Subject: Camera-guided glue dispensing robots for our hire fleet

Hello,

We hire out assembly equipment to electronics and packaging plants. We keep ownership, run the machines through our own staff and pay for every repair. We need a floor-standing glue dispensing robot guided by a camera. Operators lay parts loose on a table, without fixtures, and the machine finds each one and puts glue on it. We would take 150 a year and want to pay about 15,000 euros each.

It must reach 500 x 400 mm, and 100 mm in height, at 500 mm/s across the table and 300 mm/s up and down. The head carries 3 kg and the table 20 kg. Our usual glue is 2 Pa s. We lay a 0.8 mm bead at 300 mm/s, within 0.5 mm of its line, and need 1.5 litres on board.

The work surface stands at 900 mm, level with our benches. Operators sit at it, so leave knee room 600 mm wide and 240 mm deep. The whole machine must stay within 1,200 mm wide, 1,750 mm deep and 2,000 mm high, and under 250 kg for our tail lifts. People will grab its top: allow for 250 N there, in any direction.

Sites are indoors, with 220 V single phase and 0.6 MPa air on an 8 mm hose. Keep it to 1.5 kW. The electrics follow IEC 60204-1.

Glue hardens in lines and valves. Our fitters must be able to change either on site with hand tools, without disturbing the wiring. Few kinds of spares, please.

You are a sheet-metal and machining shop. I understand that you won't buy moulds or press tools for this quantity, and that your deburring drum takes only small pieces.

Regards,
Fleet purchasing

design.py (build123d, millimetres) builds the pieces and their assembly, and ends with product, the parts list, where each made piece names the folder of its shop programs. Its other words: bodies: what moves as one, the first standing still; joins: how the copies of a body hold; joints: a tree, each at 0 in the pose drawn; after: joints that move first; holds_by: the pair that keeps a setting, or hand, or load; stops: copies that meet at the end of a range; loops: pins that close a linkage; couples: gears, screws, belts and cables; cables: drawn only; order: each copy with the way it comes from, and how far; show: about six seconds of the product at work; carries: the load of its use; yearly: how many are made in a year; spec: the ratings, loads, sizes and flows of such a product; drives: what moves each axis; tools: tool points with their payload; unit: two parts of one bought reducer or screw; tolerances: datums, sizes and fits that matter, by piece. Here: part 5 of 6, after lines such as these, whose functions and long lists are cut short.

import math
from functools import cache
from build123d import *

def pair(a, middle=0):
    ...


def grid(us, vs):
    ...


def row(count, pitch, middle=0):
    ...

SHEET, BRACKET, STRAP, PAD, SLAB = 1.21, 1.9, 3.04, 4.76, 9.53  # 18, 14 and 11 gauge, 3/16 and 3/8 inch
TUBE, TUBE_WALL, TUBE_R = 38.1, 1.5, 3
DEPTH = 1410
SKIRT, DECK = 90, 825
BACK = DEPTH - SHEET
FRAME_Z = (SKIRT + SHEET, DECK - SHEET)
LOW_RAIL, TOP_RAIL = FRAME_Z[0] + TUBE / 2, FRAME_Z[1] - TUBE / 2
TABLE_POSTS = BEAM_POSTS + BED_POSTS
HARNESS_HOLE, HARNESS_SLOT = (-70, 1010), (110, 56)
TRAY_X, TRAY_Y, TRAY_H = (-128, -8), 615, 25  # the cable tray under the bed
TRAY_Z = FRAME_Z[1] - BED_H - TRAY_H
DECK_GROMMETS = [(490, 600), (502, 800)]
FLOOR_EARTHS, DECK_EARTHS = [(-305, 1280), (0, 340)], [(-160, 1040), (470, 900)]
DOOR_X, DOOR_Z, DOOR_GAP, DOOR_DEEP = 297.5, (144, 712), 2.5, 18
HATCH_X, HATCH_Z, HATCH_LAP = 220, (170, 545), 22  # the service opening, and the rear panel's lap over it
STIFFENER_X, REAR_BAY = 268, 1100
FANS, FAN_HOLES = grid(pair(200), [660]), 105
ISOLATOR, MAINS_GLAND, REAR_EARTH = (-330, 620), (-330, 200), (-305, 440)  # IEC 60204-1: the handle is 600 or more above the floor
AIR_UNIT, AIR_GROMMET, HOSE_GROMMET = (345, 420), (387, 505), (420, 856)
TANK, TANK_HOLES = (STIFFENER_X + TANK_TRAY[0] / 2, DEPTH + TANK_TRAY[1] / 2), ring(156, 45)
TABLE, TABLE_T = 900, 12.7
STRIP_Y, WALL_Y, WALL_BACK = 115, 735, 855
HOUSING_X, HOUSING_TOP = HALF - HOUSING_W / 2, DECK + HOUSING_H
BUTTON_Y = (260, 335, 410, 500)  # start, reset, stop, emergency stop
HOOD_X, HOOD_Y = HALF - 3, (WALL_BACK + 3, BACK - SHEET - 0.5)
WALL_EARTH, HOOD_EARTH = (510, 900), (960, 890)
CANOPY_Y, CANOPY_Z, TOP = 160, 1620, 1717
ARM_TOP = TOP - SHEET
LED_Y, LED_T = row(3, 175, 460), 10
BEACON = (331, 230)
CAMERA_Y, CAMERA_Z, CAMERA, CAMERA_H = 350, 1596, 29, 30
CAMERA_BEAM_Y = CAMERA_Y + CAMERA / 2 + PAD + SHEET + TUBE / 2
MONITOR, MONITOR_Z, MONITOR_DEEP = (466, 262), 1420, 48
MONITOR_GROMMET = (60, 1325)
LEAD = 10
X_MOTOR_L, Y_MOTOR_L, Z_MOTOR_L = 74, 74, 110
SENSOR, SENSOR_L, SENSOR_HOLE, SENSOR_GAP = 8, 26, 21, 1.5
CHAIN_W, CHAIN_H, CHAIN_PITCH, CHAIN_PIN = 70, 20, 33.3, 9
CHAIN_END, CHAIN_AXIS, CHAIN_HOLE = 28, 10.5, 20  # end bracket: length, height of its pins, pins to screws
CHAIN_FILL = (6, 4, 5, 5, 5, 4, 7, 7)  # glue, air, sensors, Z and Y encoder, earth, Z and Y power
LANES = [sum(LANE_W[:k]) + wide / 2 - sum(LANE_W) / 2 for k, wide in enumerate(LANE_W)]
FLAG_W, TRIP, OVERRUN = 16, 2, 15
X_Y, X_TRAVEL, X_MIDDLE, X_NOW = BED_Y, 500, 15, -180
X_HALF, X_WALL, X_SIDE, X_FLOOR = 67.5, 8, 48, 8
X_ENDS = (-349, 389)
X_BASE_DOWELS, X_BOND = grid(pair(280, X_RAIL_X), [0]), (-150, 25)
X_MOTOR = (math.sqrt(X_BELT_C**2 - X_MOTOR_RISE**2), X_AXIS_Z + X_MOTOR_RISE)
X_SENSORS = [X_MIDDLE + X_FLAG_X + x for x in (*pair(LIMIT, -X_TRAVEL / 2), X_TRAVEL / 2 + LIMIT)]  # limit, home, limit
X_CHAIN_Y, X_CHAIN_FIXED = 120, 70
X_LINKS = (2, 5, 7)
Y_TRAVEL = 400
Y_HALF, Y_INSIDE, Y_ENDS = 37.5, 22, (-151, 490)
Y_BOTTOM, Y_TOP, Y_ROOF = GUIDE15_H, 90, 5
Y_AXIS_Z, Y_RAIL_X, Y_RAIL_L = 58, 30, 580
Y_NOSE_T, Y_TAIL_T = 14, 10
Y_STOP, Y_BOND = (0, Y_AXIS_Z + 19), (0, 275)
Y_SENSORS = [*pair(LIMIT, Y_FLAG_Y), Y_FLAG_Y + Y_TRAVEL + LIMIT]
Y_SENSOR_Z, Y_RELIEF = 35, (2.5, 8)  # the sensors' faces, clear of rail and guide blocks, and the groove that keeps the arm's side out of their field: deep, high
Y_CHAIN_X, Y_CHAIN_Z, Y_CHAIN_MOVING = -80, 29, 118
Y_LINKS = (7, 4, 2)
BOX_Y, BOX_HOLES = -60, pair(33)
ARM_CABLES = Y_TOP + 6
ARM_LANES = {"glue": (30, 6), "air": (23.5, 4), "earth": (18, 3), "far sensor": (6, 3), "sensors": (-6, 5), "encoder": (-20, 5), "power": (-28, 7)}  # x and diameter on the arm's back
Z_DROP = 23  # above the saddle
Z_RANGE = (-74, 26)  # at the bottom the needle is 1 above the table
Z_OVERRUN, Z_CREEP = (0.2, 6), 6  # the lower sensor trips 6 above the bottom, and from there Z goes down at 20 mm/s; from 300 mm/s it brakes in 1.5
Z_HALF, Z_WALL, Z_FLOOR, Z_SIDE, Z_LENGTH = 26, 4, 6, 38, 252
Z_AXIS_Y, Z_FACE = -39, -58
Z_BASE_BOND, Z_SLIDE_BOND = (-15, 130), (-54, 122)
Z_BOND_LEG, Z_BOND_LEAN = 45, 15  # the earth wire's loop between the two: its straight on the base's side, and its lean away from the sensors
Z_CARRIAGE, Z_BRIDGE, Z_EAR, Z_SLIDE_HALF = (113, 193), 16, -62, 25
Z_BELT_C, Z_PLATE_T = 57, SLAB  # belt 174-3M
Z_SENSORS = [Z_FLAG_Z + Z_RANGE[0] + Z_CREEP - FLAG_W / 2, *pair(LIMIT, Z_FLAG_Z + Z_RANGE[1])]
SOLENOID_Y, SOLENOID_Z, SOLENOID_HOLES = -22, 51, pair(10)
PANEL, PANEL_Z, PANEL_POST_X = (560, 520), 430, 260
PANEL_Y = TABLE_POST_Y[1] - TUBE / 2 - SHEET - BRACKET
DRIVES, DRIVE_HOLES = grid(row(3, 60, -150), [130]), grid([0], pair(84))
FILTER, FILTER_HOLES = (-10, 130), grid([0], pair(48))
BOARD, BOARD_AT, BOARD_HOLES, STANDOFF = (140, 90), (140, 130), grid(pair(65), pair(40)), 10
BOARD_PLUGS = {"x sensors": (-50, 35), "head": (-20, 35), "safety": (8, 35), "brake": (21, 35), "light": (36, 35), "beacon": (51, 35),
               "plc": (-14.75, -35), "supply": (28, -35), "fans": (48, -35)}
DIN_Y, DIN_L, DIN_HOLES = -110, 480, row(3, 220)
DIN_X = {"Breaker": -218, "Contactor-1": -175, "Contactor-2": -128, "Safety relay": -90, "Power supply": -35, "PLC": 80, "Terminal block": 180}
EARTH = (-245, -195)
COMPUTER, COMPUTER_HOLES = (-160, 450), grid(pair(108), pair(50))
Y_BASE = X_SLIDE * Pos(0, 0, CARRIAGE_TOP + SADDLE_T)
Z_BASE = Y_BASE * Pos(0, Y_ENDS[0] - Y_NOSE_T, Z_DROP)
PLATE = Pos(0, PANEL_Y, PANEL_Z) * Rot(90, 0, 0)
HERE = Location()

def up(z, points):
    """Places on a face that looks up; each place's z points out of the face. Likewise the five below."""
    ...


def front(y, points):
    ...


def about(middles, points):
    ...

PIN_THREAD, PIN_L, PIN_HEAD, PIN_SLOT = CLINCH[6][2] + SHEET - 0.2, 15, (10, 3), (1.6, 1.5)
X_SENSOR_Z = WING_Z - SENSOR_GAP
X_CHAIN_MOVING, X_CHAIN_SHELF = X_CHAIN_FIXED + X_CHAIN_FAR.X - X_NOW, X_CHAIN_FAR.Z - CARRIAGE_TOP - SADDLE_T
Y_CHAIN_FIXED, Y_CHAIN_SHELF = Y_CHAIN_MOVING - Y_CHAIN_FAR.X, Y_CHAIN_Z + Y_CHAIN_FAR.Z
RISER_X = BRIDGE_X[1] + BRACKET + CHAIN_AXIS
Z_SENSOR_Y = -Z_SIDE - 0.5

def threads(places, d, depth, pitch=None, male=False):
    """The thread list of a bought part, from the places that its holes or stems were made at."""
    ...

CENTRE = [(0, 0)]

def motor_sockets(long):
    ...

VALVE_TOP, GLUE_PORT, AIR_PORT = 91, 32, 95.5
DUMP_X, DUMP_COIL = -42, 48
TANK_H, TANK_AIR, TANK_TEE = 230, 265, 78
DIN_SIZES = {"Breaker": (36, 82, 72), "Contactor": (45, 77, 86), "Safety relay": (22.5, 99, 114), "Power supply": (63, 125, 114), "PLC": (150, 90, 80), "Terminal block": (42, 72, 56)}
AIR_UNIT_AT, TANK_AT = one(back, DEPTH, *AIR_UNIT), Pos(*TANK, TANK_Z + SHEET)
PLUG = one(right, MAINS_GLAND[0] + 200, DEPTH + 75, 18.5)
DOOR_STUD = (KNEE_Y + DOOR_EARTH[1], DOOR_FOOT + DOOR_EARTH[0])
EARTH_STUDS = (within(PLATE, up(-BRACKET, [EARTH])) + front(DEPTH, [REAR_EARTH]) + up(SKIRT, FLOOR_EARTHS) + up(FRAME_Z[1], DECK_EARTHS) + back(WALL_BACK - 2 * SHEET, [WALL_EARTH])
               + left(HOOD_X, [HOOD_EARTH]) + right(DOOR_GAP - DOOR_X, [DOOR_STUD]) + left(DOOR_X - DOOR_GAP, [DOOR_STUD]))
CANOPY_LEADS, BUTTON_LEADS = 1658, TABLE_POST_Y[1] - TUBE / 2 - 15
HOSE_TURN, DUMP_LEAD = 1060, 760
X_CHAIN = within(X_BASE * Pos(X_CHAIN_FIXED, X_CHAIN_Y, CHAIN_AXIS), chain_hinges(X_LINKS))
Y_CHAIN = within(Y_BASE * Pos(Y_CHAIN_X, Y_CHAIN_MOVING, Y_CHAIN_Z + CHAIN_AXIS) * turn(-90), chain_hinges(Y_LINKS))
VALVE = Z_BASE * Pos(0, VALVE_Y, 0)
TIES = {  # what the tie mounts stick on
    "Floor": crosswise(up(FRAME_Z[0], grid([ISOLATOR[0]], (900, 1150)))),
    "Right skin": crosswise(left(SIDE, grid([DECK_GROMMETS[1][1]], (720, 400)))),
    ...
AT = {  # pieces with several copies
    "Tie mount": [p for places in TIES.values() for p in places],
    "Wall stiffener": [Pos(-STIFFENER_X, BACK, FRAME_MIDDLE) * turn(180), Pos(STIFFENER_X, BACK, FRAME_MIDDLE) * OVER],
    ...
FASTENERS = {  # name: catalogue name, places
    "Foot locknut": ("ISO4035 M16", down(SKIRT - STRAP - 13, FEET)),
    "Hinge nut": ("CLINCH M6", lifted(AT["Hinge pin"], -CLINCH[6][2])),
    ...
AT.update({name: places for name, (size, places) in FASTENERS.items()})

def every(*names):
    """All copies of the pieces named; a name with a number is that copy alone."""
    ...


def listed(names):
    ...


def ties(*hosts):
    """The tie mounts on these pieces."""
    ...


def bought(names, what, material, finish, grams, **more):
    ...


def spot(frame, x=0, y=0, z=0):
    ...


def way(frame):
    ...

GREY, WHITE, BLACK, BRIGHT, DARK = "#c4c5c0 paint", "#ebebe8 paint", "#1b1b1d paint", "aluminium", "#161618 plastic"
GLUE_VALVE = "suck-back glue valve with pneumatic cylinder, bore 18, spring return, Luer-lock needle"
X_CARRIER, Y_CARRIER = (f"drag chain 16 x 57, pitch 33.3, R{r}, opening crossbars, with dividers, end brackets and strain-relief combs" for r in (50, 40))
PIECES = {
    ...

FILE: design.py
    **bought("Y chain link", Y_CARRIER, "PA6-GF30", DARK, 15),
    **bought("Y chain pin end, Y chain eye end, Y chain cable clamp", Y_CARRIER, "PA6-GF30", DARK, 10),
    **bought("Arm cable clamp", "open cable comb, 72 wide, self-adhesive on foam tape", "PA6", DARK, 8),
    **bought("Bridge comb", "strain-relief comb, 70 wide", "PA6-GF30", DARK, 10),
    **bought("Sensor distributor", "sensor distributor box, 8 ways, 24 V", "PBT-GF30", DARK, 60),
    **bought("Solenoid valve", "solenoid valve 3/2, 24 V 2 W, 0.8 MPa", "aluminium", BRIGHT, 70),
    **bought("Glue valve", GLUE_VALVE, "stainless steel 303", "#e4e4e6 paint", 260),
    **bought("Glue valve rod", GLUE_VALVE, "stainless steel 303", "stainless steel", 20),
}
PIECES["Hinge pin"]["threads"] = threads(up(-1.6, CENTRE), 6, PIN_THREAD - 1.6, male=True)

BODIES = {
    "frame": listed("Deck"),
    "x carriage": listed("X carriage, X guide block, X guide screw, X ball nut, X nut screw, Flag-1, Flag screw-1, Flag screw-2, Saddle, Saddle dowel, Saddle screw, Y guide block, "
                         "Y guide screw, Y nut housing, Y housing screw, Y ball nut, Y nut screw, Y flag, Y flag screw, X chain bracket, Y chain bracket, Bracket screw with thread lock, "
                         "Y housing shim, Cable bridge, Bridge comb, Comb nut, Comb screw, "
                         "Chain nut-1, Chain nut-2, Chain nut-3, Chain nut-4, Y chain cable clamp-2, X chain eye end, X chain screw-3, X chain screw-4, Y chain eye end, Y chain screw-1, Y chain screw-2"),
    "x screw": listed("X ball screw, X thrust bearing inner, X tail bearing inner, X locknut, X screw pulley, X pulley screw with thread lock-1"),
    "x rotor": listed("X motor rotor, X motor pulley, X pulley screw with thread lock-2"),
    "y arm": listed("Y arm, Y rail, Y rail screw, Y drive block, Y block screw, Y retainer, Y retainer screw, Y nose plate, Y nose screw, Y motor plate, Y tail screw, Y dowel, "
                    "Y thrust bearing outer, Y tail bearing outer, Y motor, Y motor screw, Y front stop, Y rear stop, Y sensor, Y sensor screw, Y chain tray, Tray screw with thread lock, "
                    "Y idle block, Y block dowel, Z dowel, Bond lug-2, Bond lug-3, Bond screw-2, Z base bond screw, " + ties("Y arm") + ", "
                    "Y shim, Z shim, Y cover, Y cover screw, Y grease plug, Y chain cable clamp-1, Chain nut-5, Chain nut-6, Arm cable clamp, "
                    "Y chain pin end, Y chain screw-3, Y chain screw-4, Sensor distributor, Distributor screw, Z base, Z mount screw, Z rail, Z rail screw, Z drive block, Z idle block, Z block screw, "
                    "Z thrust bearing outer, Z tail bearing outer, Z motor plate, Z plate screw, Z motor, Z motor screw, Z motor nut, Z belt, Z belt cover, Z cap screw, Z cover, "
                    "Z cover screw, Z top stop, Z bottom stop, Z stop nut, Z sensor, Z sensor screw, Solenoid valve, Solenoid screw"),
    "y screw": listed("Y ball screw, Y thrust bearing inner, Y tail bearing inner, Y locknut, Y coupling, Coupling screw with thread lock, Y motor rotor"),
    "z slide": listed("Z carriage, Z guide block, Z guide screw, Z ball nut, Z nut screw, Flag-2, Flag screw-3, Flag screw-4, Slide plate, Slide plate screw, Valve clamp, "
                      "Clamp screw, Pinch screw, Glue valve, Bond lug-4, Bond screw-3"),
    "z screw": listed("Z ball screw, Z thrust bearing inner, Z tail bearing inner, Z locknut, Z screw pulley, Z pulley screw with thread lock-1"),
    "z rotor": listed("Z motor rotor, Z motor pulley, Z pulley screw with thread lock-2"),
    "valve rod": listed("Glue valve rod"),
    "left door": listed("Left door, Hinge bush-1, Hinge bush-3, Earth stud-9, Earth lug-9, Earth nut-9"),
    "right door": listed("Right door, Hinge bush-2, Hinge bush-4, Lock body, Lock nut, Earth stud-10, Earth lug-10, Earth nut-10"),
    "lock": listed("Lock spindle, Lock cam, Cam washer, Cam screw with thread lock"),
    "drawer": listed("Drawer front, Drawer box, Drawer pull, Drawer slide runner, Drawer bracket, Runner screw, Box nut, Box screw, Keyboard, Mouse"),
    **{f"{axis} link {k + 1}": [copy] for axis in "xy" for k, copy in enumerate(every(f"{axis.upper()} chain link"))},
}


def joined(how, *groups):
    """Each group is (these, those): every one of these to the one of those that stands at its place in the list, or to a single one."""
    out = []
    for these, those in groups:
        a, b = listed(these), listed(those)
        out += [[copy, b[k * len(b) // len(a)], how] for k, copy in enumerate(a)]
    return out


JOINS = [
    # MIG fillets on the frame; TIG stitch welds and spot welds on the sheets
    *joined("weld", ("Corner post", "Side rail"), ("Corner post", "Top rail"), ("Mid post", "Side rail"), ("Mid post", "Top rail"), ("Table beam", "Top rail-1"), ("Table beam", "Top rail-2"),
            ("Side rail", "Cross tube-1"), ("Corner post-2, Corner post-4", "Cross tube-2"), ("Corner post-2, Corner post-4", "Cross tube-3"), ("Panel post", "Cross tube-1"),
            ("Panel post", "Table beam-2"), ("Side rail, Cross tube-1, Cross tube-2, Foot plate, Knee wall, Left skin, Right skin", "Floor"), ("Weld nut", "Foot plate"),
            ("Top rail, Table beam, Cross tube-3, Knee wall, Left skin, Right skin, Apron, Hood rail", "Deck"), ("Mast pad", "Top rail"), ("Left skin, Right skin", "Knee wall"), ("Left skin, Right skin", "Apron"),
            ("Bed beam", "Top rail-1"), ("Bed beam", "Top rail-2"), ("Mid post, Deck, Cable tray", "Bed beam"), ("Deck, Apron", "Ledge rail"),
            ("Left skin, Right skin, Deck, Wall stiffener, Tank tray, Cable tray", "Rear wall"), ("Wall stiffener", "Floor"),
            ("Drawer cheek", "Knee wall"), ("Drawer cheek", "Apron"), ("Door rail", "Knee wall"), ("Door rail", "Mullion"), ("Drawer box", "Drawer front"),
            ("Housing cheek", "Housing top"), ("Hood end, Hood rib", "Hood"), ("Upright", "Mast foot"), ("Upright", "Cross tube-4"), ("Upright", "Back wall"), ("Canopy arm", "Upright"),
            ("Canopy arm", "Camera beam"), ("Canopy arm, Back wall", "Canopy")),
    *joined("press", ("Hinge nut", "Door rail"), ("Floor nut, Earth stud-3, Earth stud-4", "Floor"), ("Rear nut, Rear stud", "Rear wall"), ("Strip nut, Housing nut, Earth stud-5, Earth stud-6", "Deck"),
            ("Slide nut", "Drawer cheek"), ("Box nut", "Drawer box"), ("Tank nut", "Tank tray"), ("Inlay nut", "Housing top"), ("Bezel nut, Cover nut, Earth stud-7", "Back wall"), ("Hood nut", "Hood rail"), ("Diffuser nut", "Canopy"),
            ("Standoff, Plate nut, Earth stud-1", "Electrical plate"), ("Earth stud-2, Earth stud-8, Earth stud-9, Earth stud-10", "Rear wall, Hood, Left door, Right door"),
            ("Chain nut", "X chain bracket, Y chain bracket, Y chain tray"), ("Comb nut", "Cable bridge")),
    *joined("press", ("Hinge bush-1, Hinge bush-3", "Left door"), ("Hinge bush-2, Hinge bush-4", "Right door"), ("Saddle dowel", "X carriage"), ("Y dowel", "Y arm"),
            ("X base dowel", "X base"), ("X base dowel", "Table"), ("Y block dowel", "Y arm"), ("Y block dowel", "Y drive block"), ("Z dowel", "Y nose plate"),
            ("X tail bearing inner", "X ball screw"), ("Y tail bearing inner", "Y ball screw"), ("Z tail bearing inner", "Z ball screw")),
    *joined("crimp", ("Panel rivet nut", "Panel post"), ("Camera rivet nut", "Camera beam")),
    *joined("snap", ("Drawer pull", "Drawer front"), ("Grommet-1, Grommet-2, Harness grommet", "Deck"), ("Grommet-3", "Back wall"), ("Grommet-4, Grommet-5", "Rear wall"), ("Hood pull", "Hood")),
    *joined("clamp", (", ".join(DIN_X), "DIN rail"), ("Valve clamp", "Glue valve")),
    *joined("glue", ("Arm cable clamp", "Y arm"), *((ties(host), host) for host in TIES)),
    *joined("rests", ("Keyboard, Mouse", "Drawer box")),
]

PLUS_X, MINUS_X, REAR, FRONT, ABOVE, BELOW = [1, 0, 0], [-1, 0, 0], [0, 1, 0], [0, -1, 0], [0, 0, 1], [0, 0, -1]


def put(names, source=None, travel=20, **more):
    what = [names] if names[0] == "@" else listed(names)
    return [{"put": what, **({"from": source, "travel": travel} if source else {}), **more}]


def fit(names, travel=None, then=()):
    """Screws, nuts and inserts, each along its own axis; then: the rest of the way out, where they lie deep inside."""
    steps = []
    for name in names.split(", "):
        ways = {}
        for copy in listed(name):
            piece, _, number = copy.rpartition("-")
            ways.setdefault(tuple(way(AT[piece][int(number) - 1])), []).append(copy)
        size = FASTENERS.get(piece, ("",))[0].split("x")
        out = travel or (float(size[1]) if len(size) > 1 else 0) + 8
        steps += [{"put": some, **({"path": [[out * v for v in source], *then]} if then else {"from": list(source), "travel": out})} for source, some in ways.items()]
    return steps


def group(name, *steps):
    return [{"group": name, "steps": [step for some in steps for step in some]}]


def ladder(side):
    """One side of the frame."""
    return group(f"side frame {side}", put(f"Corner post-{2 * side - 1}"), put(f"Side rail-{side}", REAR), put(f"Mid post-{side}", ABOVE), put(f"Top rail-{side}", ABOVE, 50),
                 put(f"Corner post-{2 * side}", REAR))


def bearings(axis, source, travel):
    stack = [f"{axis} shim", *(f"{axis} thrust bearing inner-{k}, {axis} thrust bearing outer-{k}" for k in (1, 2)), f"{axis} locknut"]
    return [step for names in stack for step in put(names, source, travel)]


def studs(*numbers):
    """Earth studs, pressed in from the sheet's far face."""
    return [step for k in numbers for step in put(f"Earth stud-{k}", [-v for v in way(EARTH_STUDS[k - 1])])]


def earths(*numbers):
    return [step for k in numbers for step in fit(f"Earth lug-{k}, Earth nut-{k}", 14)]


def numbered(name, first, last):
    return ", ".join(f"{name}-{k}" for k in range(first, last + 1))


def prepared(name, *steps):
    """A sheet that gets its self-clinching parts under the press, before it goes in."""
    return group(name.lower(), put(name), *steps)


def chain(axis, source, first, last):
    links = [step for copy in listed(f"{axis} chain link, {axis} chain eye end") for step in put(copy, in_place="opened")]
    return put(f"{axis} chain pin end", source, 40) + fit(first) + links + fit(last) + put(f"{axis} chain cable clamp", source, 70)


def bond(lug, screw):
    return fit(f"Bond lug-{lug}", 10) + fit(screw)


def belt_drive(axis, source):
    """The belt slides on to the screw's pulley, and the motor's pulley into the belt; the set screws lie in the hubs, clear of it."""
    return [step for name in ("screw pulley", "belt", "motor pulley") for step in put(f"{axis} {name}", source, 30)] + fit(f"{axis} pulley screw with thread lock")


def drawer_slide(side, source):
    screws = 2 * side - 1, 2 * side
    return (group(f"slide {side}", put(f"Drawer slide-{side}, Drawer slide runner-{side}"), put(f"Drawer bracket-{side}", source), fit(numbered("Runner screw", *screws)))
            + put(f"@slide {side}", path=[[20 * source[0], 0, 0], [0, 0, -80]]) + fit(numbered("Slide screw with thread lock", *screws), 30, [[0, 0, -60]]))


def through_hatch(names, out=20, seats=None):
    """What is fitted inside the cabinet comes through the service opening: level with it, along the side to the rear bay, to its middle, and out."""
    steps, parts = [], [copy.rpartition("-") for copy in listed(names)]
    for copy, at in zip(listed(names), seats or [AT[piece][int(number) - 1] for piece, _, number in parts]):
        x, y, z = spot(at, z=out)
        path = [[out * v for v in way(at)], [0, 0, sum(HATCH_Z) / 2 - z], [0, REAR_BAY - y, 0], [-x, 0, 0], [0, DEPTH + 100 - REAR_BAY, 0]]
        steps += put(copy, path=[move for move in path if any(move)])
    return steps


def housing(side):
    first = 6 * side - 6
    return group(f"housing {side}", put(f"Housing top-{side}"), put(numbered("Inlay nut", first + 1, first + 6), BELOW, 5),
                 put(f"Housing cheek-{2 * side - 1}", MINUS_X), put(f"Housing cheek-{2 * side}", PLUS_X)) + put(f"@housing {side}", ABOVE, 150)


ORDER = [step for steps in [
    # the welded cabinet
    ladder(1), put("@side frame 1"), put("Cross tube-1, Cross tube-2, Cross tube-3, Table beam, Bed beam", PLUS_X), put("Panel post", FRONT, 50), ladder(2), put("@side frame 2", PLUS_X),
    prepared("Deck", fit("Strip nut, Housing nut"), studs(5, 6)), put("@deck", ABOVE), put("Mast pad", ABOVE),
    prepared("Hood rail-1", fit(numbered("Hood nut", 1, 3))), put("@hood rail-1", ABOVE), prepared("Hood rail-2", fit(numbered("Hood nut", 4, 6))), put("@hood rail-2", ABOVE),
    group("door frame", put("Knee wall"), prepared("Door rail-1", fit("Hinge nut-1, Hinge nut-2")), put("@door rail-1", REAR),
          prepared("Door rail-2", fit("Hinge nut-3, Hinge nut-4")), put("@door rail-2", REAR), put("Mullion", REAR, 40)), put("@door frame", BELOW, 750),
    put("Left skin", BELOW, 750), put("Right skin", BELOW, 750), put("Cable tray", REAR, 800),
    prepared("Floor", fit("Floor nut"), studs(3, 4)), put("@floor", BELOW), put("Foot plate", BELOW), fit("Weld nut"),
    prepared("Drawer cheek-1", fit("Slide nut-1, Slide nut-2")), put("@drawer cheek-1", FRONT, 280), prepared("Drawer cheek-2", fit("Slide nut-3, Slide nut-4")), put("@drawer cheek-2", FRONT, 280),
    put("Ledge rail", FRONT, 45), put("Apron", FRONT),
    prepared("Rear wall", fit("Rear nut"), studs(2), put("Rear stud", FRONT), put("Wall stiffener", FRONT), prepared("Tank tray", fit("Tank nut")), put("@tank tray", REAR)), put("@rear wall", REAR, 40),
    # after coating, with threads, pads and earth points masked
    fit("Panel rivet nut", 20), earths(2, 3, 4, 5, 6), put("Grommet-1, Grommet-2, Harness grommet", ABOVE), put("Grommet-4, Grommet-5", REAR),
    through_hatch(ties("Floor", "Right skin", "Table beam-2", "Rear wall")), fit(ties("Deck"), 10),
    # the door pins pass through floor and deck, so the doors are hung while the cabinet is still on its trestles
    put("Door catch", FRONT), fit("Catch screw"),
    group("left door", put("Left door"), studs(9), earths(9), fit("Hinge bush-1, Hinge bush-3")), put("@left door", FRONT, 40),
    group("right door", put("Right door"), studs(10), earths(10), fit("Hinge bush-2, Hinge bush-4"), put("Lock body, Lock spindle", FRONT, 45), put("Lock nut", REAR, 40)), put("@right door", FRONT, 50),
    fit("Hinge pin-1, Hinge pin-2", 65), fit("Hinge pin-3, Hinge pin-4", 130), put("Lock cam", REAR), fit("Cam washer, Cam screw with thread lock"),
    put("Foot locknut", BELOW), put("Levelling foot", BELOW, 80), put("Table post", ABOVE), fit("Post screw-3", 100),
    through_hatch(numbered("Post screw", 1, 2) + ", " + numbered("Post screw", 4, len(TABLE_POSTS)), 100),
    # electrics and drawer
    group("controls", put("Electrical plate"), put("Standoff", REAR), studs(1), fit("Plate nut"), earths(1), put("DIN rail, Mains filter, Servo drive", FRONT),
          fit("DIN rail screw, Filter screw, Drive screw"), put("IO board", FRONT), fit("Board screw"), *(put(name, PLUS_X, DIN_L) for name in DIN_X),
          put("Wire duct", FRONT, 70), fit("Duct screw")),
    put("Computer", ABOVE, 750), fit("Computer screw"), put("@controls", path=[[0, -80, 0], [0, 0, 700]]), fit("Panel bolt", 60),
    drawer_slide(1, PLUS_X), drawer_slide(2, MINUS_X),
    group("drawer", put("Drawer box"), fit("Box nut"), put("Drawer front", FRONT), put("Drawer pull", FRONT), put("Keyboard, Mouse", ABOVE, 50)), put("@drawer", FRONT, 280), fit("Box screw"),
    # the table and the X module
    put("Front strip", ABOVE), fit("Strip screw"), put("Post shim", ABOVE), put("Table", ABOVE), fit("Table screw"),
    put("X base", ABOVE), fit("X base screw"), put("X base dowel", ABOVE, 60), bond(1, "Bond screw-1"), put("X rail", ABOVE, 40), fit("X rail screw"),
    put("X guide block-3, X guide block-4", MINUS_X, 260), put("X guide block-1, X guide block-2", MINUS_X, 200),
    group("x carriage", put("X carriage"), put("X ball screw, X ball nut", PLUS_X, 290), fit("X nut screw"), put("X tail bearing inner, X tail bearing outer", PLUS_X),
          put("Saddle dowel", ABOVE), put("Flag-1", REAR), fit("Flag screw-1, Flag screw-2")),
    put("@x carriage", ABOVE, 60), fit("X guide screw"),
    group("x idle end", put("X idle block"), put("X right stop", MINUS_X)), put("@x idle end", PLUS_X, 75),
    group("x drive end", put("X drive block"), put("X left stop", PLUS_X)), put("@x drive end", MINUS_X, 65), fit("X block bolt"),
    put("X end cap", PLUS_X), fit("X cap screw"), bearings("X", MINUS_X, 55),
    group("x drive", put("X motor plate"), put("X motor, X motor rotor", PLUS_X, 40), fit("X motor screw, X motor nut")), put("@x drive", MINUS_X, 130), fit("X plate screw"),
    belt_drive("X", MINUS_X),
    put("X belt cover", MINUS_X, 40), fit("X guard screw", 50),
    put("X cover", ABOVE), fit("X cover screw"), put("X sensor", REAR), fit("X sensor screw"),
    # the Y arm, built on the bench
    group("y arm", put("Y arm"), put("Y dowel-1, Y dowel-2", FRONT), put("Y dowel-3, Y dowel-4", REAR), put("Y rail", BELOW), fit("Y rail screw"),
          group("y screw", put("Y ball screw, Y ball nut"), put("Y nut housing", REAR, 540), fit("Y nut screw"), put("Y tail bearing inner, Y tail bearing outer", FRONT),
                group("y idle end", put("Y idle block"), put("Y front stop", REAR)), put("@y idle end", FRONT, 40),
                group("y drive end", put("Y drive block"), put("Y rear stop", FRONT)), put("@y drive end", REAR, 80), bearings("Y", REAR, 50), put("Y retainer", REAR, 35), fit("Y retainer screw"),
                put("Y coupling", REAR), fit("Coupling screw with thread lock-1")),
          put("@y screw", BELOW, 90), fit("Y block screw"), put("Y guide block-2, Y guide block-4", FRONT, 220), put("Y guide block-1, Y guide block-3", FRONT, 150),
          put("Y motor plate", REAR), fit("Y tail screw"), put("Y motor, Y motor rotor", REAR, 40), fit("Y motor screw, Coupling screw with thread lock-2"),
          put("Y cover", FRONT, 650), fit("Y cover screw"), group("y nose", put("Y nose plate"), put("Z dowel", FRONT)), put("@y nose", FRONT), fit("Y nose screw"),
          put("Y housing shim", BELOW), put("Saddle", BELOW), fit("Y guide screw, Y housing screw"), put("Y block dowel", ABOVE), bond(2, "Bond screw-2"), fit(ties("Y arm"), 10),
          put("Y flag", PLUS_X), fit("Y flag screw"), put("Y sensor", PLUS_X, 40), fit("Y sensor screw, Y grease plug"), put("Sensor distributor", ABOVE), fit("Distributor screw"), put("Arm cable clamp", ABOVE)),
    put("@y arm", ABOVE), fit("Saddle screw"), prepared("X chain bracket", fit("Chain nut-1, Chain nut-2")), put("@x chain bracket", ABOVE),
    prepared("Y chain bracket", fit("Chain nut-3, Chain nut-4")), put("@y chain bracket", MINUS_X, 60), fit("Bracket screw with thread lock"),
    prepared("Y chain tray", fit("Chain nut-5, Chain nut-6")), put("@y chain tray", path=[[-2, 0, 0], [0, -200, 0]]), fit("Tray screw with thread lock"),
    # the Z module and the valve
    group("z module", put("Z base"), put("Z rail", FRONT, 40), fit("Z rail screw"), put("Z guide block-1", ABOVE, 135), put("Z guide block-2", ABOVE, 100),
          put("Z carriage", FRONT, 40), fit("Z guide screw", 45), put("Z ball screw, Z ball nut", BELOW, 280), fit("Z nut screw"), put("Z tail bearing inner, Z tail bearing outer", BELOW),
          group("z foot", put("Z idle block"), group("z stop", put("Z bottom stop"), put("Z stop nut", BELOW)), put("@z stop", ABOVE)), put("@z foot", BELOW, 40),
          group("z head", put("Z drive block"), put("Z top stop", BELOW)), put("@z head", ABOVE, 60), fit("Z block screw"), bearings("Z", ABOVE, 45),
          group("z drive", put("Z motor plate"), put("Z motor, Z motor rotor", BELOW, 30), fit("Z motor screw, Z motor nut")), put("@z drive", ABOVE, 140), fit("Z plate screw"),
          belt_drive("Z", ABOVE), put("Z belt cover", ABOVE), fit("Z cap screw"), bond(3, "Z base bond screw"), bond(4, "Bond screw-3"),
          put("Flag-2", PLUS_X), fit("Flag screw-3, Flag screw-4"), put("Z sensor, Solenoid valve", PLUS_X), fit("Z sensor screw, Solenoid screw")),
    put("@z module", FRONT), fit("Z mount screw", 60), put("Z cover", FRONT), fit("Z cover screw"),
    group("head", put("Slide plate"), put("Valve clamp", FRONT), fit("Clamp screw"), put("Glue valve, Glue valve rod", BELOW, 65), fit("Pinch screw")),
    put("@head", FRONT), fit("Slide plate screw"),
    prepared("Cable bridge", fit("Comb nut")), put("@cable bridge", ABOVE, 40),
    chain("X", REAR, "X chain screw-1, X chain screw-2", "X chain screw-3, X chain screw-4"), chain("Y", REAR, "Y chain screw-3, Y chain screw-4", "Y chain screw-1, Y chain screw-2"),
    fit("Bridge comb, Comb screw", 25),
    # the mast with wall, canopy, light and camera
    group("mast", put("Back wall"), fit("Bezel nut, Cover nut"), studs(7), put("Upright", REAR, 130), put("Mast foot", BELOW), prepared("Canopy", fit("Diffuser nut")),
          put("@canopy", ABOVE, 110), put("Cross tube-4", ABOVE, 45), put("Canopy arm", ABOVE, 45), put("Camera beam", ABOVE, 45), fit("Camera rivet nut", 20), earths(7),
          fit(ties("Back wall"), 60), fit(ties("Canopy", "Camera beam"), 10),
          put("Grommet-3", FRONT), put("Bezel", FRONT), fit("Bezel screw"),
          group("camera", put("Camera bracket"), put("Camera", FRONT), fit("Camera screw")), put("@camera", FRONT), fit("Camera bolt"),
          put("LED bar", BELOW), fit("LED screw", 70),
          put("Diffuser", BELOW, 70), fit("Diffuser washer, Diffuser screw"), put("Lens", BELOW),
          group("lid", put("Canopy lid"), put("Beacon", ABOVE), fit("Beacon nut", 16)), put("@lid", ABOVE), fit("Lid screw")),
    put("@mast", ABOVE, 480), fit("Mast washer, Mast bolt", 120), put("Monitor, Monitor screen", FRONT), fit("Monitor screw"), put("Wall cover", REAR), fit("Cover screw"),
    # housings, what the rear wall carries, and hood
    housing(1), housing(2), fit("Housing screw", 160), put("Tool tray", ABOVE, 40),
    group("buttons", put("Button plate"), *(put(f"{name}, {name} {cap}", ABOVE, 50) for name, cap in (("Start button", "cap"), ("Reset button", "cap"), ("Stop button", "cap"), ("Emergency stop", "mushroom"))),
          fit("Button nut", 50)), put("@buttons", ABOVE, 50), fit("Inlay screw"),
    through_hatch("Fan, Isolator", 60, front(BACK, [*FANS, ISOLATOR])), fit("Fan screw, Isolator screw"),
    put("Mains gland", REAR), put("Filter regulator, Dump valve", REAR), through_hatch("Gland nut, Air unit screw"), put("Glue tank", ABOVE, 150), fit("Tank screw", 250),
    put("Rear panel", REAR), fit("Rear stud nut", 14), fit("Rear screw"), put("Mains plug", REAR),
    group("hood", put("Hood"), studs(8), put("Hood rib", FRONT), put("Hood end", REAR), earths(8), fit("Hood pull", 20)), put("@hood", ABOVE, 340), fit("Hood screw"),
] for step in steps]


# ================================================================ cables and hoses
def bent(body, frame, d, *corners):
    """A run of cable on one body, through corners that are rounded to four diameters."""
    points = [Vector(spot(frame, *c)) for c in corners]
    ways = [(b - a).normalized() for a, b in zip(points, points[1:])]
    marks = [(points[0], ways[0])]
    for corner, a, b in zip(points[1:], ways, ways[1:]):
        reach = 4 * d * math.tan(math.radians(a.get_angle(b) / 2))
        marks += [(corner - a * reach, a), (corner + b * reach, b)] if reach > 1 else [(corner, b)]
    return [[body, [round(v, 2) for v in p], [round(v, 3) for v in w]] for p, w in [*marks, (points[-1], ways[-1])]]


def cable(d, finish, *runs):
    return {"d": d, "finish": finish, "through": [mark for marks in runs for mark in marks]}


def lead(d, finish, *corners, body="frame", frame=HERE):
    return cable(d, finish, bent(body, frame, d, *corners))


def wire(d, finish, *corners):
    return lead(d, finish, *corners, frame=PLATE)


def on_plate(*corners):
    return [spot(PLATE, *c) for c in corners]


def terminal(name, side, across, level, out=20):
    """A terminal in the upper (1) or lower (-1) face of a unit on the DIN rail, and the corner at the level that its wire runs to."""
    u = DIN_X[name] + across
    return [(u, DIN_Y + side * DIN_SIZES[name.split("-")[0]][1] / 2, out), (u, level, out)]


def drive_plug(number, plug, out):
    """A plug on a servo drive, and the corner in front of it."""
    across, high = {"mains": (-10, 12), "mains on": (-10, 38), "motor": (-10, -32), "brake": (-10, -52), "control": (10, 15), "encoder": (10, -45)}[plug]
    u, v = DRIVES[number][0] + across, DRIVES[number][1] + high
    return [(u, v, 152), (u, v, out)]


def board_plug(name, out, along=0):
    (u, v), = about([BOARD_AT], [BOARD_PLUGS[name]])
    return [(u + along, v, STANDOFF + 9), (u + along, v, out)]


IN_TRAY, FAN_OUT = TRAY_Z + SHEET + 4, 95


def along_tray(start, x, y):
    """Up from a plug, over the electrical plate, and back along the cable tray."""
    return [*start, (*start[-1][:2], IN_TRAY), (x, PANEL_Y - FAN_OUT, IN_TRAY), (x, y, IN_TRAY)]


def in_chain(axis, lane):
    return [[f"{axis} link {k + 1}", spot(link, CHAIN_PITCH / 2, lane), way(link * Rot(0, 90, 0))] for k, link in enumerate(AT[f"{axis.upper()} chain link"])]


TRAY_LEVEL = Y_CHAIN_Z + CHAIN_AXIS


def lane_x(number):
    return HARNESS_HOLE[0] + 10 - LANES[number]


def from_plate(number, start):
    x, y = lane_x(number), HARNESS_HOLE[1]
    return [*along_tray(on_plate(*start), x, y), (x, y, TABLE + CHAIN_AXIS)]


def from_tank(number, *start):
    """In through the kerb and along the deck: neither hose enters the cabinet."""
    x, y, z = HOSE_GROMMET[0] + 10 * number - 5, HOSE_TURN + 5 - 10 * number, DECK + 7
    return [*start, (x, DEPTH + 26, HOSE_GROMMET[1]), (x, DEPTH - 40, HOSE_GROMMET[1]), (x, DEPTH - 110, z), (x, y, z), (90, y, z), (lane_x(number), y - 25, TABLE + CHAIN_AXIS)]

def to_arm(number, start, *end):
    """Through the X chain, over the bridge, through the Y chain, and on along the arm."""
    lane, d = LANES[number], CHAIN_FILL[number]
    x, y, z = lane_x(number), X_Y + X_CHAIN_Y + lane, TABLE + CHAIN_AXIS
    across, behind, low, high = Y_CHAIN_X - lane, X_CHAIN_Y + lane, X_CHAIN_SHELF + CHAIN_AXIS, Y_CHAIN_SHELF + CHAIN_AXIS
    return (bent("frame", HERE, d, *start, (x, y, z), (X_CHAIN_FIXED - 10, y, z))
            + in_chain("x", lane)
            + bent("x carriage", Y_BASE, d, (RISER_X + 4 * d + 2, behind, low), (RISER_X, behind, low), (RISER_X, behind, high), (across, behind, high), (across, Y_CHAIN_FIXED + 10, high))
            + [[body, at, [-v for v in along]] for body, at, along in in_chain("y", -lane)[::-1]]
            + bent("y arm", Y_BASE, d, (across, Y_CHAIN_MOVING + 10, TRAY_LEVEL), *end))


def over_arm(number, x):
    """From the Y chain's end up on to the arm's back, heading for its nose."""
    across, turn_at, top = Y_CHAIN_X - LANES[number], 250 - 8 * number, ARM_CABLES
    return (across, turn_at, TRAY_LEVEL), (across, turn_at, top), (x, turn_at, top)


def to_y_motor(number, socket):
    """Through the two ties on the arm's side."""
    across, y, z = Y_CHAIN_X - LANES[number], Y_ENDS[1] + Y_TAIL_T - motor_sockets(Y_MOTOR_L)[socket], Y_AXIS_Z + 4 - 8 * socket
    return (across, 200, TRAY_LEVEL), (-60, 300, z), (-60, 460, z), (-75, y - 35, Y_AXIS_Z), (-75, y, Y_AXIS_Z), (-42, y, Y_AXIS_Z)


def to_z_motor(number, socket, x):
    z, face = Z_DROP + Z_LENGTH + motor_sockets(Z_MOTOR_L)[socket], Z_BACK + Z_AXIS_Y + 32
    return *over_arm(number, x), (x, -105, ARM_CABLES), (x, -105, z - 45), (-Z_BELT_C, -140, z), (-Z_BELT_C, face, z)


def to_x_motor(socket, start):
    x, y, z = X_ENDS[0] - motor_sockets(X_MOTOR_L)[socket], HARNESS_HOLE[1] - 4 + 8 * (1 - socket), TABLE + X_MOTOR[1]
    rise = HARNESS_HOLE[0] - 24 - 7 * socket
    return *along_tray(start, rise, y), (rise, y, z), (x, y, z), (x, X_Y + X_MOTOR[0] + 42, z)


def to_x_sensor(k):
    x, y, z, rise = X_SENSORS[k], X_Y + X_HALF + SENSOR / 2, TABLE + 4, HARNESS_HOLE[0] - 44 + 3.5 * k
    return (*along_tray(on_plate(*board_plug("x sensors", FAN_OUT, 4 * k - 4)), rise, HARNESS_HOLE[1]), (rise, HARNESS_HOLE[1], z), (rise, y + 8 - 4 * k, z),
            (x, y, z), (x, y, TABLE + X_SENSOR_Z - SENSOR_L))


def to_button(k, start):
    """Up to the table beam, along it through two ties, and under the top rail to the housing."""
    x, y, z = DECK_GROMMETS[0][0] + row(4, 4)[k], DECK_GROMMETS[0][1], TOP_RAIL + row(4, 4.5)[k]
    return (*start, (*start[-1][:2], z), (start[-1][0] + 60, BUTTON_LEADS, z), (360, BUTTON_LEADS, z), (405, y, 765), (x, y, 765),
            (x, y, 885 - 8 * k), (HOUSING_X, BUTTON_Y[k], 885 - 8 * k), (HOUSING_X, BUTTON_Y[k], HOUSING_TOP + SHEET - 46))


def up_wall(k, start, high):
    """Round the mid post, up the side skin, through the deck's grommet and up the hollow wall."""
    (x, y), low, ahead = about(DECK_GROMMETS[1:], grid(pair(4), pair(4)))[k], start[2], 750 + 7 * k
    return start, (start[0], ahead, low), (x, ahead, low), (x, y, low + 80), (x, y, high)


def from_computer(across, y):
    x, z = COMPUTER[0] + across, FRAME_Z[0] + 22
    return (x, COMPUTER[1] + 75, z), (x, y, z)


def to_distributor(k):
    x, y = grid(pair(6), row(4, 12, BOX_Y))[k]
    return (x, y, Y_TOP + 32), (x, y, Y_TOP + 14)


def door_earth(door, side):
    x, (y, z) = side * (DOOR_X - DOOR_GAP - SHEET - 2), DOOR_STUD
    return cable(3, PE, bent(door, HERE, 3, (x, y, z - 5), (x, y, z - 35), (x - 12 * side, y + 20, z - 65)),
                 bent("frame", HERE, 3, (240 * side, DOORS_EARTH[1], 160), (230 * side, DOORS_EARTH[1], ON_FLOOR), (DOORS_EARTH[0] + 5 * side, DOORS_EARTH[1], ON_FLOOR)))


def head_earth():
    """A highly flexible wire that stands as a loop on two angled lugs, and rolls with the Z slide on a radius of 20 or more."""
    lean, half = math.radians(Z_BOND_LEAN), (Z_BASE_BOND[0] - Z_SLIDE_BOND[0]) / 2
    rising = Vector(math.sin(lean), 0, math.cos(lean))
    start, end = (Vector(x + 2, y, z + 4.5) for x, (y, z) in ((Z_HALF, Z_BASE_BOND), (Z_SLIDE_HALF, Z_SLIDE_BOND)))
    across = Vector(FRONT)
    middle = start + rising * Z_BOND_LEG + across * half
    marks = [("y arm", start, rising), ("y arm", middle - across * half, rising), ("y arm", middle + rising * half, across), ("y arm", middle + across * half, -rising), ("z slide", end, -rising)]
    return cable(3, PE, [[body, spot(Z_BASE, *at), [round(v, 3) for v in along]] for body, at, along in marks])


def arm_lead(*corners, d=3):
    return lead(d, SIGNAL, *corners, body="y arm", frame=Y_BASE)


POWER, SIGNAL, ENCODER, DC, AIR, HOSE = "black rubber", "#3a3a3c plastic", "#6c6e72 plastic", "#27408b plastic", "#2d6fd0 plastic", "#f0ecec plastic"
PE = "#6fbf3a plastic"
Z_BACK = Y_ENDS[0] - Y_NOSE_T
SWITCH_Y, SWITCH_LEAD, LED_UNDER = BACK - 30, ISOLATOR[1] + 80, ARM_TOP - TUBE - LED_T
TEE, DIP_TUBE = spot(TANK_AT, TANK_TEE, 0, TANK_AIR), spot(TANK_AT, z=TANK_H + 24)
ON_FLOOR, ON_DECK = FRAME_Z[0] + 2, DECK + 2
(MAIN_EARTH, DOORS_EARTH), (ROBOT_EARTH, DECK_EARTH) = FLOOR_EARTHS, DECK_EARTHS
GLUE_X, AIR_X, EARTH_X, FAR_SENSOR_X, SENSOR_X, ENCODER_X, POWER_X = (x for x, d in ARM_LANES.values())
Y_LEAD_X, Y_LEAD_Z = Y_HALF + SENSOR / 2, Y_SENSOR_Z + SENSOR_L
WALL_LEADS = pair(4, DECK_GROMMETS[1][0])
SOLENOID_AT = Z_BACK + SOLENOID_Y, Z_DROP + SOLENOID_Z

# 220 V, 7 A, on 1.5 mm2: plug, isolator, breaker C10, filter; from there the 24 V supply, and through two contactors in series the three servo drives (2.8 A, 9 A peak each).
# 24 V, 10 A: power supply to the fused terminal block; from there PLC (0.5 A, fuse 1 A), safety relay with both contactors and the dump valve (0.7 A, fuse 1 A),
#   computer with monitor (3.3 A, fuse 5 A), and the IO board (3 A, fuse 5 A, and 4 A on the board).
# X, Y and Z motor (1.6, 1.6 and 0.9 A): each its own drive, a shielded encoder cable, and a shielded power cable of 4 x 0.75 mm2 with an earth core.
#   Those in the chains are rated for a bend of five diameters. The PLC commands the drives by pulse and direction.
# Z brake (0.3 A): IO board, output 2, on a separately shielded pair in the Z power cable. Solenoid valve (0.1 A): IO board, output 1, through the distributor.
# Light bars (1.9 A) and beacon (0.1 A): IO board, outputs 3 and 4. Fans (0.25 A): IO board, unswitched. No two of the board's plugs fit each other's socket.
# Nine home and limit sensors: X directly, Y and Z through the distributor, to the IO board and on to the PLC's terminals. From there each limit line runs on in the
#   control cable to its drive's own limit input, which brakes without waiting for the PLC; the lower Z sensor selects that drive's creep speed. Start and stop: PLC inputs.
# Emergency stop: two channels to the safety relay, which drops both contactors, the dump valve and the 24 V of brake and solenoid valve, and tells the PLC.
#   The contactors' mirror contacts lie in series with the reset button: if one has welded, the other still cuts the drives, and the relay does not close again.
# Earth: from the cord's terminal on the isolator to a stud in the welded cabinet; plate, doors, mast and hood each have a stud and a wire to the cabinet.
#   A bond of 4 mm2 runs from the deck to the X base with the table, and another through both chains to the Y arm (1.8 m, 0.01 ohm); 2.5 mm2 goes on to the Z base and the head.
# Camera (USB 3), monitor (video, USB and 24 V) and PLC (Ethernet): the computer. The receiver of keyboard and mouse sits in the monitor.
# Air, 0.6 MPa: filter regulator, dump valve, the tee on the tank, and from there the tank's regulator and the solenoid valve, which works the glue valve.
#   Emergency stop and isolator let the dump valve fall, and that vents the tank.
# Glue, 0.4 MPa at most: tank to glue valve in a 6 x 4 hose with a quick coupling at each end; it lifts out of the open combs and of its own lane in the chains.
CABLES = [
    # mains
    lead(8, POWER, spot(PLUG), (MAINS_GLAND[0], *spot(PLUG)[1:]), (MAINS_GLAND[0], spot(PLUG)[1], MAINS_GLAND[1]), (MAINS_GLAND[0], SWITCH_Y - 15, MAINS_GLAND[1]),
         (ISOLATOR[0], SWITCH_Y - 15, ISOLATOR[1] - 28)),
    lead(7, POWER, (ISOLATOR[0], SWITCH_Y, ISOLATOR[1] + 28), (ISOLATOR[0], SWITCH_Y, SWITCH_LEAD), (ISOLATOR[0], 1300, SWITCH_LEAD), (ISOLATOR[0], 1300, ON_FLOOR + 5), (ISOLATOR[0], 850, ON_FLOOR + 5),
         (ISOLATOR[0], 760, 135), *on_plate((ISOLATOR[0], 135 - PANEL_Z, 20), *terminal("Breaker", -1, 0, 135 - PANEL_Z)[::-1])),
    wire(6, POWER, *terminal("Breaker", 1, 0, 25), (FILTER[0] - 18, 25, 20), (FILTER[0] - 18, FILTER[1] - 40, 20)),
    wire(6, POWER, (FILTER[0] - 4, FILTER[1] + 40, 28), (FILTER[0] - 4, 205, 28), (-64, 205, 28), (-64, 0, 28), *terminal("Contactor-1", 1, -12, 0, 28)[::-1]),
    wire(6, POWER, (FILTER[0] + 12, FILTER[1] + 40, 28), (FILTER[0] + 12, 205, 28), (52, 205, 28), (52, 0, 28), *terminal("Power supply", 1, 0, 0, 28)[::-1]),
    wire(6, POWER, *terminal("Contactor-1", -1, -8, -190, 50), *terminal("Contactor-2", -1, -5, -190, 50)[::-1]),
    wire(6, POWER, *terminal("Contactor-2", 1, -10, -20, 50), (DIN_X["Contactor-2"] - 10, -20, 180), *drive_plug(0, "mains", 180)[::-1]),
    *(wire(6, POWER, *drive_plug(k, "mains on", 178), *drive_plug(k + 1, "mains", 178)[::-1]) for k in (0, 1)),
    # earth
    lead(3, PE, (REAR_EARTH[0], BACK - 15, ISOLATOR[1] - 28), (REAR_EARTH[0], BACK - 15, 475), (REAR_EARTH[0], BACK - 2, 460), (REAR_EARTH[0], BACK - 2, REAR_EARTH[1] + 5)),
    lead(3, PE, (REAR_EARTH[0], BACK - 2, REAR_EARTH[1] - 5), (REAR_EARTH[0], BACK - 2, 200), (MAIN_EARTH[0], 1315, 150), (MAIN_EARTH[0], 1315, ON_FLOOR), (MAIN_EARTH[0], MAIN_EARTH[1] + 5, ON_FLOOR)),
    lead(3, PE, (MAIN_EARTH[0], MAIN_EARTH[1] - 5, ON_FLOOR), (MAIN_EARTH[0], 860, ON_FLOOR), (-230, 760, 150), *on_plate((-230, 150 - PANEL_Z, 3), (EARTH[0], EARTH[1] - 25, 2), (EARTH[0], EARTH[1] - 5, 2))),
    wire(3, PE, (EARTH[0] + 5, EARTH[1], 2), (EARTH[0] + 25, EARTH[1], 10), (DIN_X["Power supply"] - 20, EARTH[1], 12), terminal("Power supply", -1, -20, 0, 12)[0]),
    lead(4, PE, (ROBOT_EARTH[0], ROBOT_EARTH[1] - 5, ON_DECK), (ROBOT_EARTH[0], 1005, ON_DECK), (X_BOND[0], 990, TABLE + X_BOND[1]), (X_BOND[0], X_Y + X_HALF + 20, TABLE + X_BOND[1]),
         (X_BOND[0] + 4.5, X_Y + X_HALF + 2, TABLE + X_BOND[1])),
    cable(4, PE, to_arm(5, [(ROBOT_EARTH[0] + 5, ROBOT_EARTH[1], ON_DECK), (ROBOT_EARTH[0] + 25, ROBOT_EARTH[1] + 5, ON_DECK + 6), (lane_x(5), ROBOT_EARTH[1] + 5, TABLE + CHAIN_AXIS)],
                        (Y_CHAIN_X - LANES[5], Y_BOND[1], TRAY_LEVEL), (Y_CHAIN_X - LANES[5], Y_BOND[1], Y_TOP + 2.5), (Y_BOND[0] - 4.5, Y_BOND[1], Y_TOP + 2.5))),
    lead(3, PE, (Y_BOND[0] + 4.5, Y_BOND[1], Y_TOP + 2), (EARTH_X, Y_BOND[1], Y_TOP + 2), (EARTH_X, 200, ARM_CABLES), (EARTH_X, -85, ARM_CABLES), (Z_HALF + 12, -140, Z_DROP + Z_BASE_BOND[1]),
         (Z_HALF + 2, Z_BACK + 5, Z_DROP + Z_BASE_BOND[1]), (Z_HALF + 2, Z_BACK + Z_BASE_BOND[0] + 4.5, Z_DROP + Z_BASE_BOND[1]), body="y arm", frame=Y_BASE),
    head_earth(),
    door_earth("left door", -1), door_earth("right door", 1),
    lead(3, PE, (WALL_EARTH[0], WALL_BACK + 0.8, WALL_EARTH[1] - 5), (WALL_EARTH[0], WALL_BACK + 0.8, 865), (DECK_EARTH[0], 865, ON_DECK), (DECK_EARTH[0], DECK_EARTH[1] - 5, ON_DECK)),
    lead(3, PE, (HOOD_X - SHEET - 2, HOOD_EARTH[0] + 5, HOOD_EARTH[1]), (HOOD_X - SHEET - 2, 1280, HOOD_EARTH[1]), (DECK_EARTH[0], 1280, ON_DECK), (DECK_EARTH[0], DECK_EARTH[1] + 5, ON_DECK)),
    # 24 V, stop circuit and control
    wire(5, DC, *terminal("Power supply", -1, 15, -200), *terminal("Terminal block", -1, -12, -200)[::-1]),
    wire(3, DC, *terminal("Terminal block", -1, 0, -212), *terminal("Safety relay", -1, 0, -212)[::-1]),
    wire(3, DC, *terminal("Terminal block", 1, -10, -45), *terminal("PLC", 1, 62, -45)[::-1]),
    wire(4, DC, *terminal("Terminal block", 1, 0, -10), (DIN_X["Terminal block"], 15, 45), *board_plug("supply", 45)[::-1]),
    lead(4, DC, *on_plate(*terminal("Terminal block", -1, 12, FRAME_Z[0] + 22 - PANEL_Z, 28)), *from_computer(60, 560)[::-1]),
    *(wire(3, DC, *terminal("Safety relay", 1, -5, -20 * k, 45), *terminal(f"Contactor-{k + 1}", 1, 12, -20 * k, 45)[::-1]) for k in range(2)),  # coils
    wire(3, SIGNAL, *terminal("Safety relay", -1, -7, -185, 30), *terminal("Contactor-2", -1, 10, -185, 30)[::-1]),  # mirror contacts
    wire(3, SIGNAL, *terminal("Contactor-2", -1, -14, -185, 30), *terminal("Contactor-1", -1, 8, -185, 30)[::-1]),
    lead(4, DC, *along_tray(on_plate(*terminal("Safety relay", 1, 8, -25, 60), (-58, 10, FAN_OUT + 25)), TRAY_X[1] - 8, 1270), (TRAY_X[1] - 8, BACK - 90, DUMP_LEAD), (40, BACK - 28, DUMP_LEAD),
         (AIR_GROMMET[0], BACK - 28, DUMP_LEAD), (AIR_GROMMET[0], BACK - 28, AIR_GROMMET[1]), (AIR_GROMMET[0], DEPTH + 22, AIR_GROMMET[1]), spot(AIR_UNIT_AT, DUMP_X, DUMP_COIL, 22)),
    wire(3, DC, *terminal("Safety relay", 1, 5, -25, 55), *board_plug("safety", 55)[::-1]),
    wire(6, SIGNAL, *terminal("PLC", 1, 50, 0, 52), *board_plug("plc", 52)[::-1]),
    *(wire(5, SIGNAL, *terminal("PLC", 1, 10 * k - 65, -30 + 12 * k, 50), (DIN_X["PLC"] + 10 * k - 65, -30 + 12 * k, 205 - 8 * k), *drive_plug(k, "control", 205 - 8 * k)[::-1]) for k in range(3)),
    lead(5, SIGNAL, *on_plate(*terminal("PLC", -1, -40, FRAME_Z[0] + 22 - PANEL_Z, 50)), *from_computer(30, 575)[::-1]),
    wire(3, DC, *board_plug("brake", 175), *drive_plug(2, "brake", 175)[::-1]),
    *(lead(3, SIGNAL, *to_button(k, on_plate(terminal("PLC", 1, 6 * k - 25, 0, 56)[0]))) for k in (0, 2)),
    lead(3, SIGNAL, *to_button(1, on_plate(*terminal("Safety relay", 1, -7, -10, 65), (-60, 20, 65)))),
    wire(3, SIGNAL, *terminal("Safety relay", -1, 7, -195, 40), *terminal("PLC", -1, -60, -195, 40)[::-1]),
    lead(4, "#d9b310 plastic", *to_button(3, on_plate(*terminal("Safety relay", 1, 0, -10, 75), (-50, 20, 75)))),
    *(lead(4, DC, *along_tray(on_plate(*board_plug("fans", FAN_OUT, k * 5 - 2.5)), TRAY_X[1] - 20 + 5 * k, 1230), (TRAY_X[1] - 20 + 5 * k, 1290, DUMP_LEAD + 5), (0.75 * x, 1290, DUMP_LEAD + 5),
           (0.75 * x, BACK - 70, z + 40), (0.75 * x, BACK - 25, z + 40)) for k, (x, z) in enumerate(FANS)),
    # the X module
    lead(7, POWER, *to_x_motor(0, on_plate(*drive_plug(0, "motor", 195)))),
    lead(5, ENCODER, *to_x_motor(1, on_plate(*drive_plug(0, "encoder", 212)))),
    *(lead(3, SIGNAL, *to_x_sensor(k)) for k in range(3)),
    # through both chains
    cable(6, HOSE, to_arm(0, from_tank(0, DIP_TUBE, (*TANK, HOSE_GROMMET[1])), *over_arm(0, GLUE_X), (GLUE_X, -95, ARM_CABLES), (74, -135, ARM_CABLES), (74, -150, 125)),  # its loop takes up the Z travel
          bent("z slide", VALVE, 6, (60, 0, 70), (60, 0, GLUE_PORT), (22, 0, GLUE_PORT))),
    cable(4, AIR, to_arm(1, from_tank(1, (TEE[0], TEE[1] - 20, TEE[2]), (TEE[0], TEE[1] - 34, TEE[2])), *over_arm(1, AIR_X), (AIR_X, -105, ARM_CABLES), (AIR_X, -125, Y_TOP + 12),
                         (65, -145, Y_TOP + 12), (65, SOLENOID_AT[0], SOLENOID_AT[1] - 21), (Z_HALF + 22, SOLENOID_AT[0], SOLENOID_AT[1] - 21))),
    cable(5, SIGNAL, to_arm(2, from_plate(2, board_plug("head", FAN_OUT)), *over_arm(2, SENSOR_X), (SENSOR_X, 20, ARM_CABLES), (SENSOR_X, 0, Y_TOP + 11), (SENSOR_X, BOX_Y + 26, Y_TOP + 11))),
    cable(5, ENCODER, to_arm(3, from_plate(3, drive_plug(2, "encoder", 212)), *to_z_motor(3, 1, ENCODER_X))),
    cable(5, ENCODER, to_arm(4, from_plate(4, drive_plug(1, "encoder", 212)), *to_y_motor(4, 1))),
    cable(7, POWER, to_arm(6, from_plate(6, drive_plug(2, "motor", 195)), *to_z_motor(6, 0, POWER_X))),
    cable(7, POWER, to_arm(7, from_plate(7, drive_plug(1, "motor", 195)), *to_y_motor(7, 0))),
    # on the arm and the head
    *(arm_lead((Y_LEAD_X, y, Y_LEAD_Z), (Y_LEAD_X, y, Y_TOP + 10), (12, BOX_Y + 10 * k, Y_TOP + 10)) for k, y in enumerate(Y_SENSORS[:2])),
    arm_lead((Y_LEAD_X, Y_SENSORS[2], Y_LEAD_Z), (Y_LEAD_X, Y_SENSORS[2], ARM_CABLES), (AIR_X, 330, Y_TOP + 2), (AIR_X, 230, Y_TOP + 2), (FAR_SENSOR_X, 200, Y_TOP + 2),
             (FAR_SENSOR_X, 170, ARM_CABLES), (FAR_SENSOR_X, 20, ARM_CABLES), (FAR_SENSOR_X, -10, Y_TOP + 32), *to_distributor(7)),  # under the hoses and through both combs
    *(arm_lead((Z_HALF + SENSOR / 2, Z_BACK + Z_SENSOR_Y + SENSOR_L, Z_DROP + z), (Z_HALF + SENSOR / 2, -145 + 5 * k, Z_DROP + z), *([(Z_HALF, -125 + 5 * k, Y_TOP + 30)] if k else []),
               *to_distributor(4 * (k < 2) + k % 2)) for k, z in enumerate(Z_SENSORS)),
    arm_lead((Z_HALF + 15, SOLENOID_AT[0], SOLENOID_AT[1] + 21), (60, SOLENOID_AT[0], SOLENOID_AT[1] + 21), (60, -150, Y_TOP + 32), *to_distributor(6), d=4),
    cable(4, HOSE, [["y arm", spot(Z_BASE, Z_HALF + 11.5, SOLENOID_Y - 5, SOLENOID_Z + 45), ABOVE], ["y arm", spot(Z_BASE, 55, -55, 160), [0.6, -0.8, 0]],
                    ["z slide", spot(VALVE, 45, 0, AIR_PORT), MINUS_X], ["z slide", spot(VALVE, 12, 0, AIR_PORT), MINUS_X]]),
    # up the wall
    lead(6, POWER, *from_computer(-30, 600), *up_wall(0, (330, 600, 150), MONITOR_GROMMET[1]), (400, 796, MONITOR_GROMMET[1]), (330, WALL_Y + 27, MONITOR_GROMMET[1]),
         (MONITOR_GROMMET[0], WALL_Y + 27, MONITOR_GROMMET[1]), (MONITOR_GROMMET[0], WALL_Y - 22, MONITOR_GROMMET[1]), (MONITOR_GROMMET[0], WALL_Y - 22, MONITOR_Z - 66)),
    lead(4, POWER, *from_computer(-60, 610), *up_wall(1, (320, 610, 150), CANOPY_LEADS), (WALL_LEADS[0], CAMERA_BEAM_Y, CANOPY_LEADS), (100, CAMERA_BEAM_Y, CANOPY_LEADS),
         (55, CAMERA_Y, CANOPY_LEADS), (0, CAMERA_Y, CANOPY_LEADS), (0, CAMERA_Y, CAMERA_Z + CAMERA_H + 16)),
    lead(4, DC, *on_plate(*board_plug("light", 40)), *up_wall(2, spot(PLATE, 330, 165, 40), CANOPY_LEADS - 7), (WALL_LEADS[1], LED_Y[2], CANOPY_LEADS - 7), (410, LED_Y[2], CANOPY_LEADS - 7),
         (410, LED_Y[2], LED_UNDER)),
    *(lead(4, DC, (x, LED_Y[k], LED_UNDER), (x, LED_Y[k], 1650), (x, LED_Y[k + 1], 1650), (x, LED_Y[k + 1], LED_UNDER)) for k, x in enumerate((385, 398))),
    lead(4, DC, *on_plate(*board_plug("beacon", 36)), *up_wall(3, spot(PLATE, 320, 165, 36), CANOPY_LEADS + 7), (WALL_LEADS[1], BEACON[1], CANOPY_LEADS + 7), (*BEACON, CANOPY_LEADS + 7), (*BEACON, TOP - 14)),
    # air, outside the rear wall
    lead(8, AIR, spot(AIR_UNIT_AT, DUMP_X - 35, 0, 22), (490, DEPTH + 22, AIR_UNIT[1]), (490, *TEE[1:]), (TEE[0] + 12, *TEE[1:])),
]


def screw_joint(name, on, frame):
    return {"name": name, "type": "hinge", "on": on, "moves": name, "at": spot(frame), "axis": way(frame)}


# From stop to stop; the controller works within 500 x 400 x 100, and the rest is the limit sensors' overrun.
X_STROKE, Y_STROKE = ([low - OVERRUN, high + OVERRUN] for low, high in (pair(X_TRAVEL / 2, X_MIDDLE - X_NOW), (0, Y_TRAVEL)))
Z_STROKE = [Z_RANGE[0] - Z_OVERRUN[0], Z_RANGE[1] + Z_OVERRUN[1]]
TURNS = 360 / LEAD
DOOR_SWING = 96
STEP = 2 * CHAIN_PITCH  # the travel that rolls a chain on by one link
CHAINS = {"x": (X_CHAIN, X_LINKS, "frame", "x carriage", 1), "y": (Y_CHAIN, Y_LINKS, "y arm", "x carriage", -1)}


def chain_axis(link):
    return way(link * Rot(90, 0, 0))
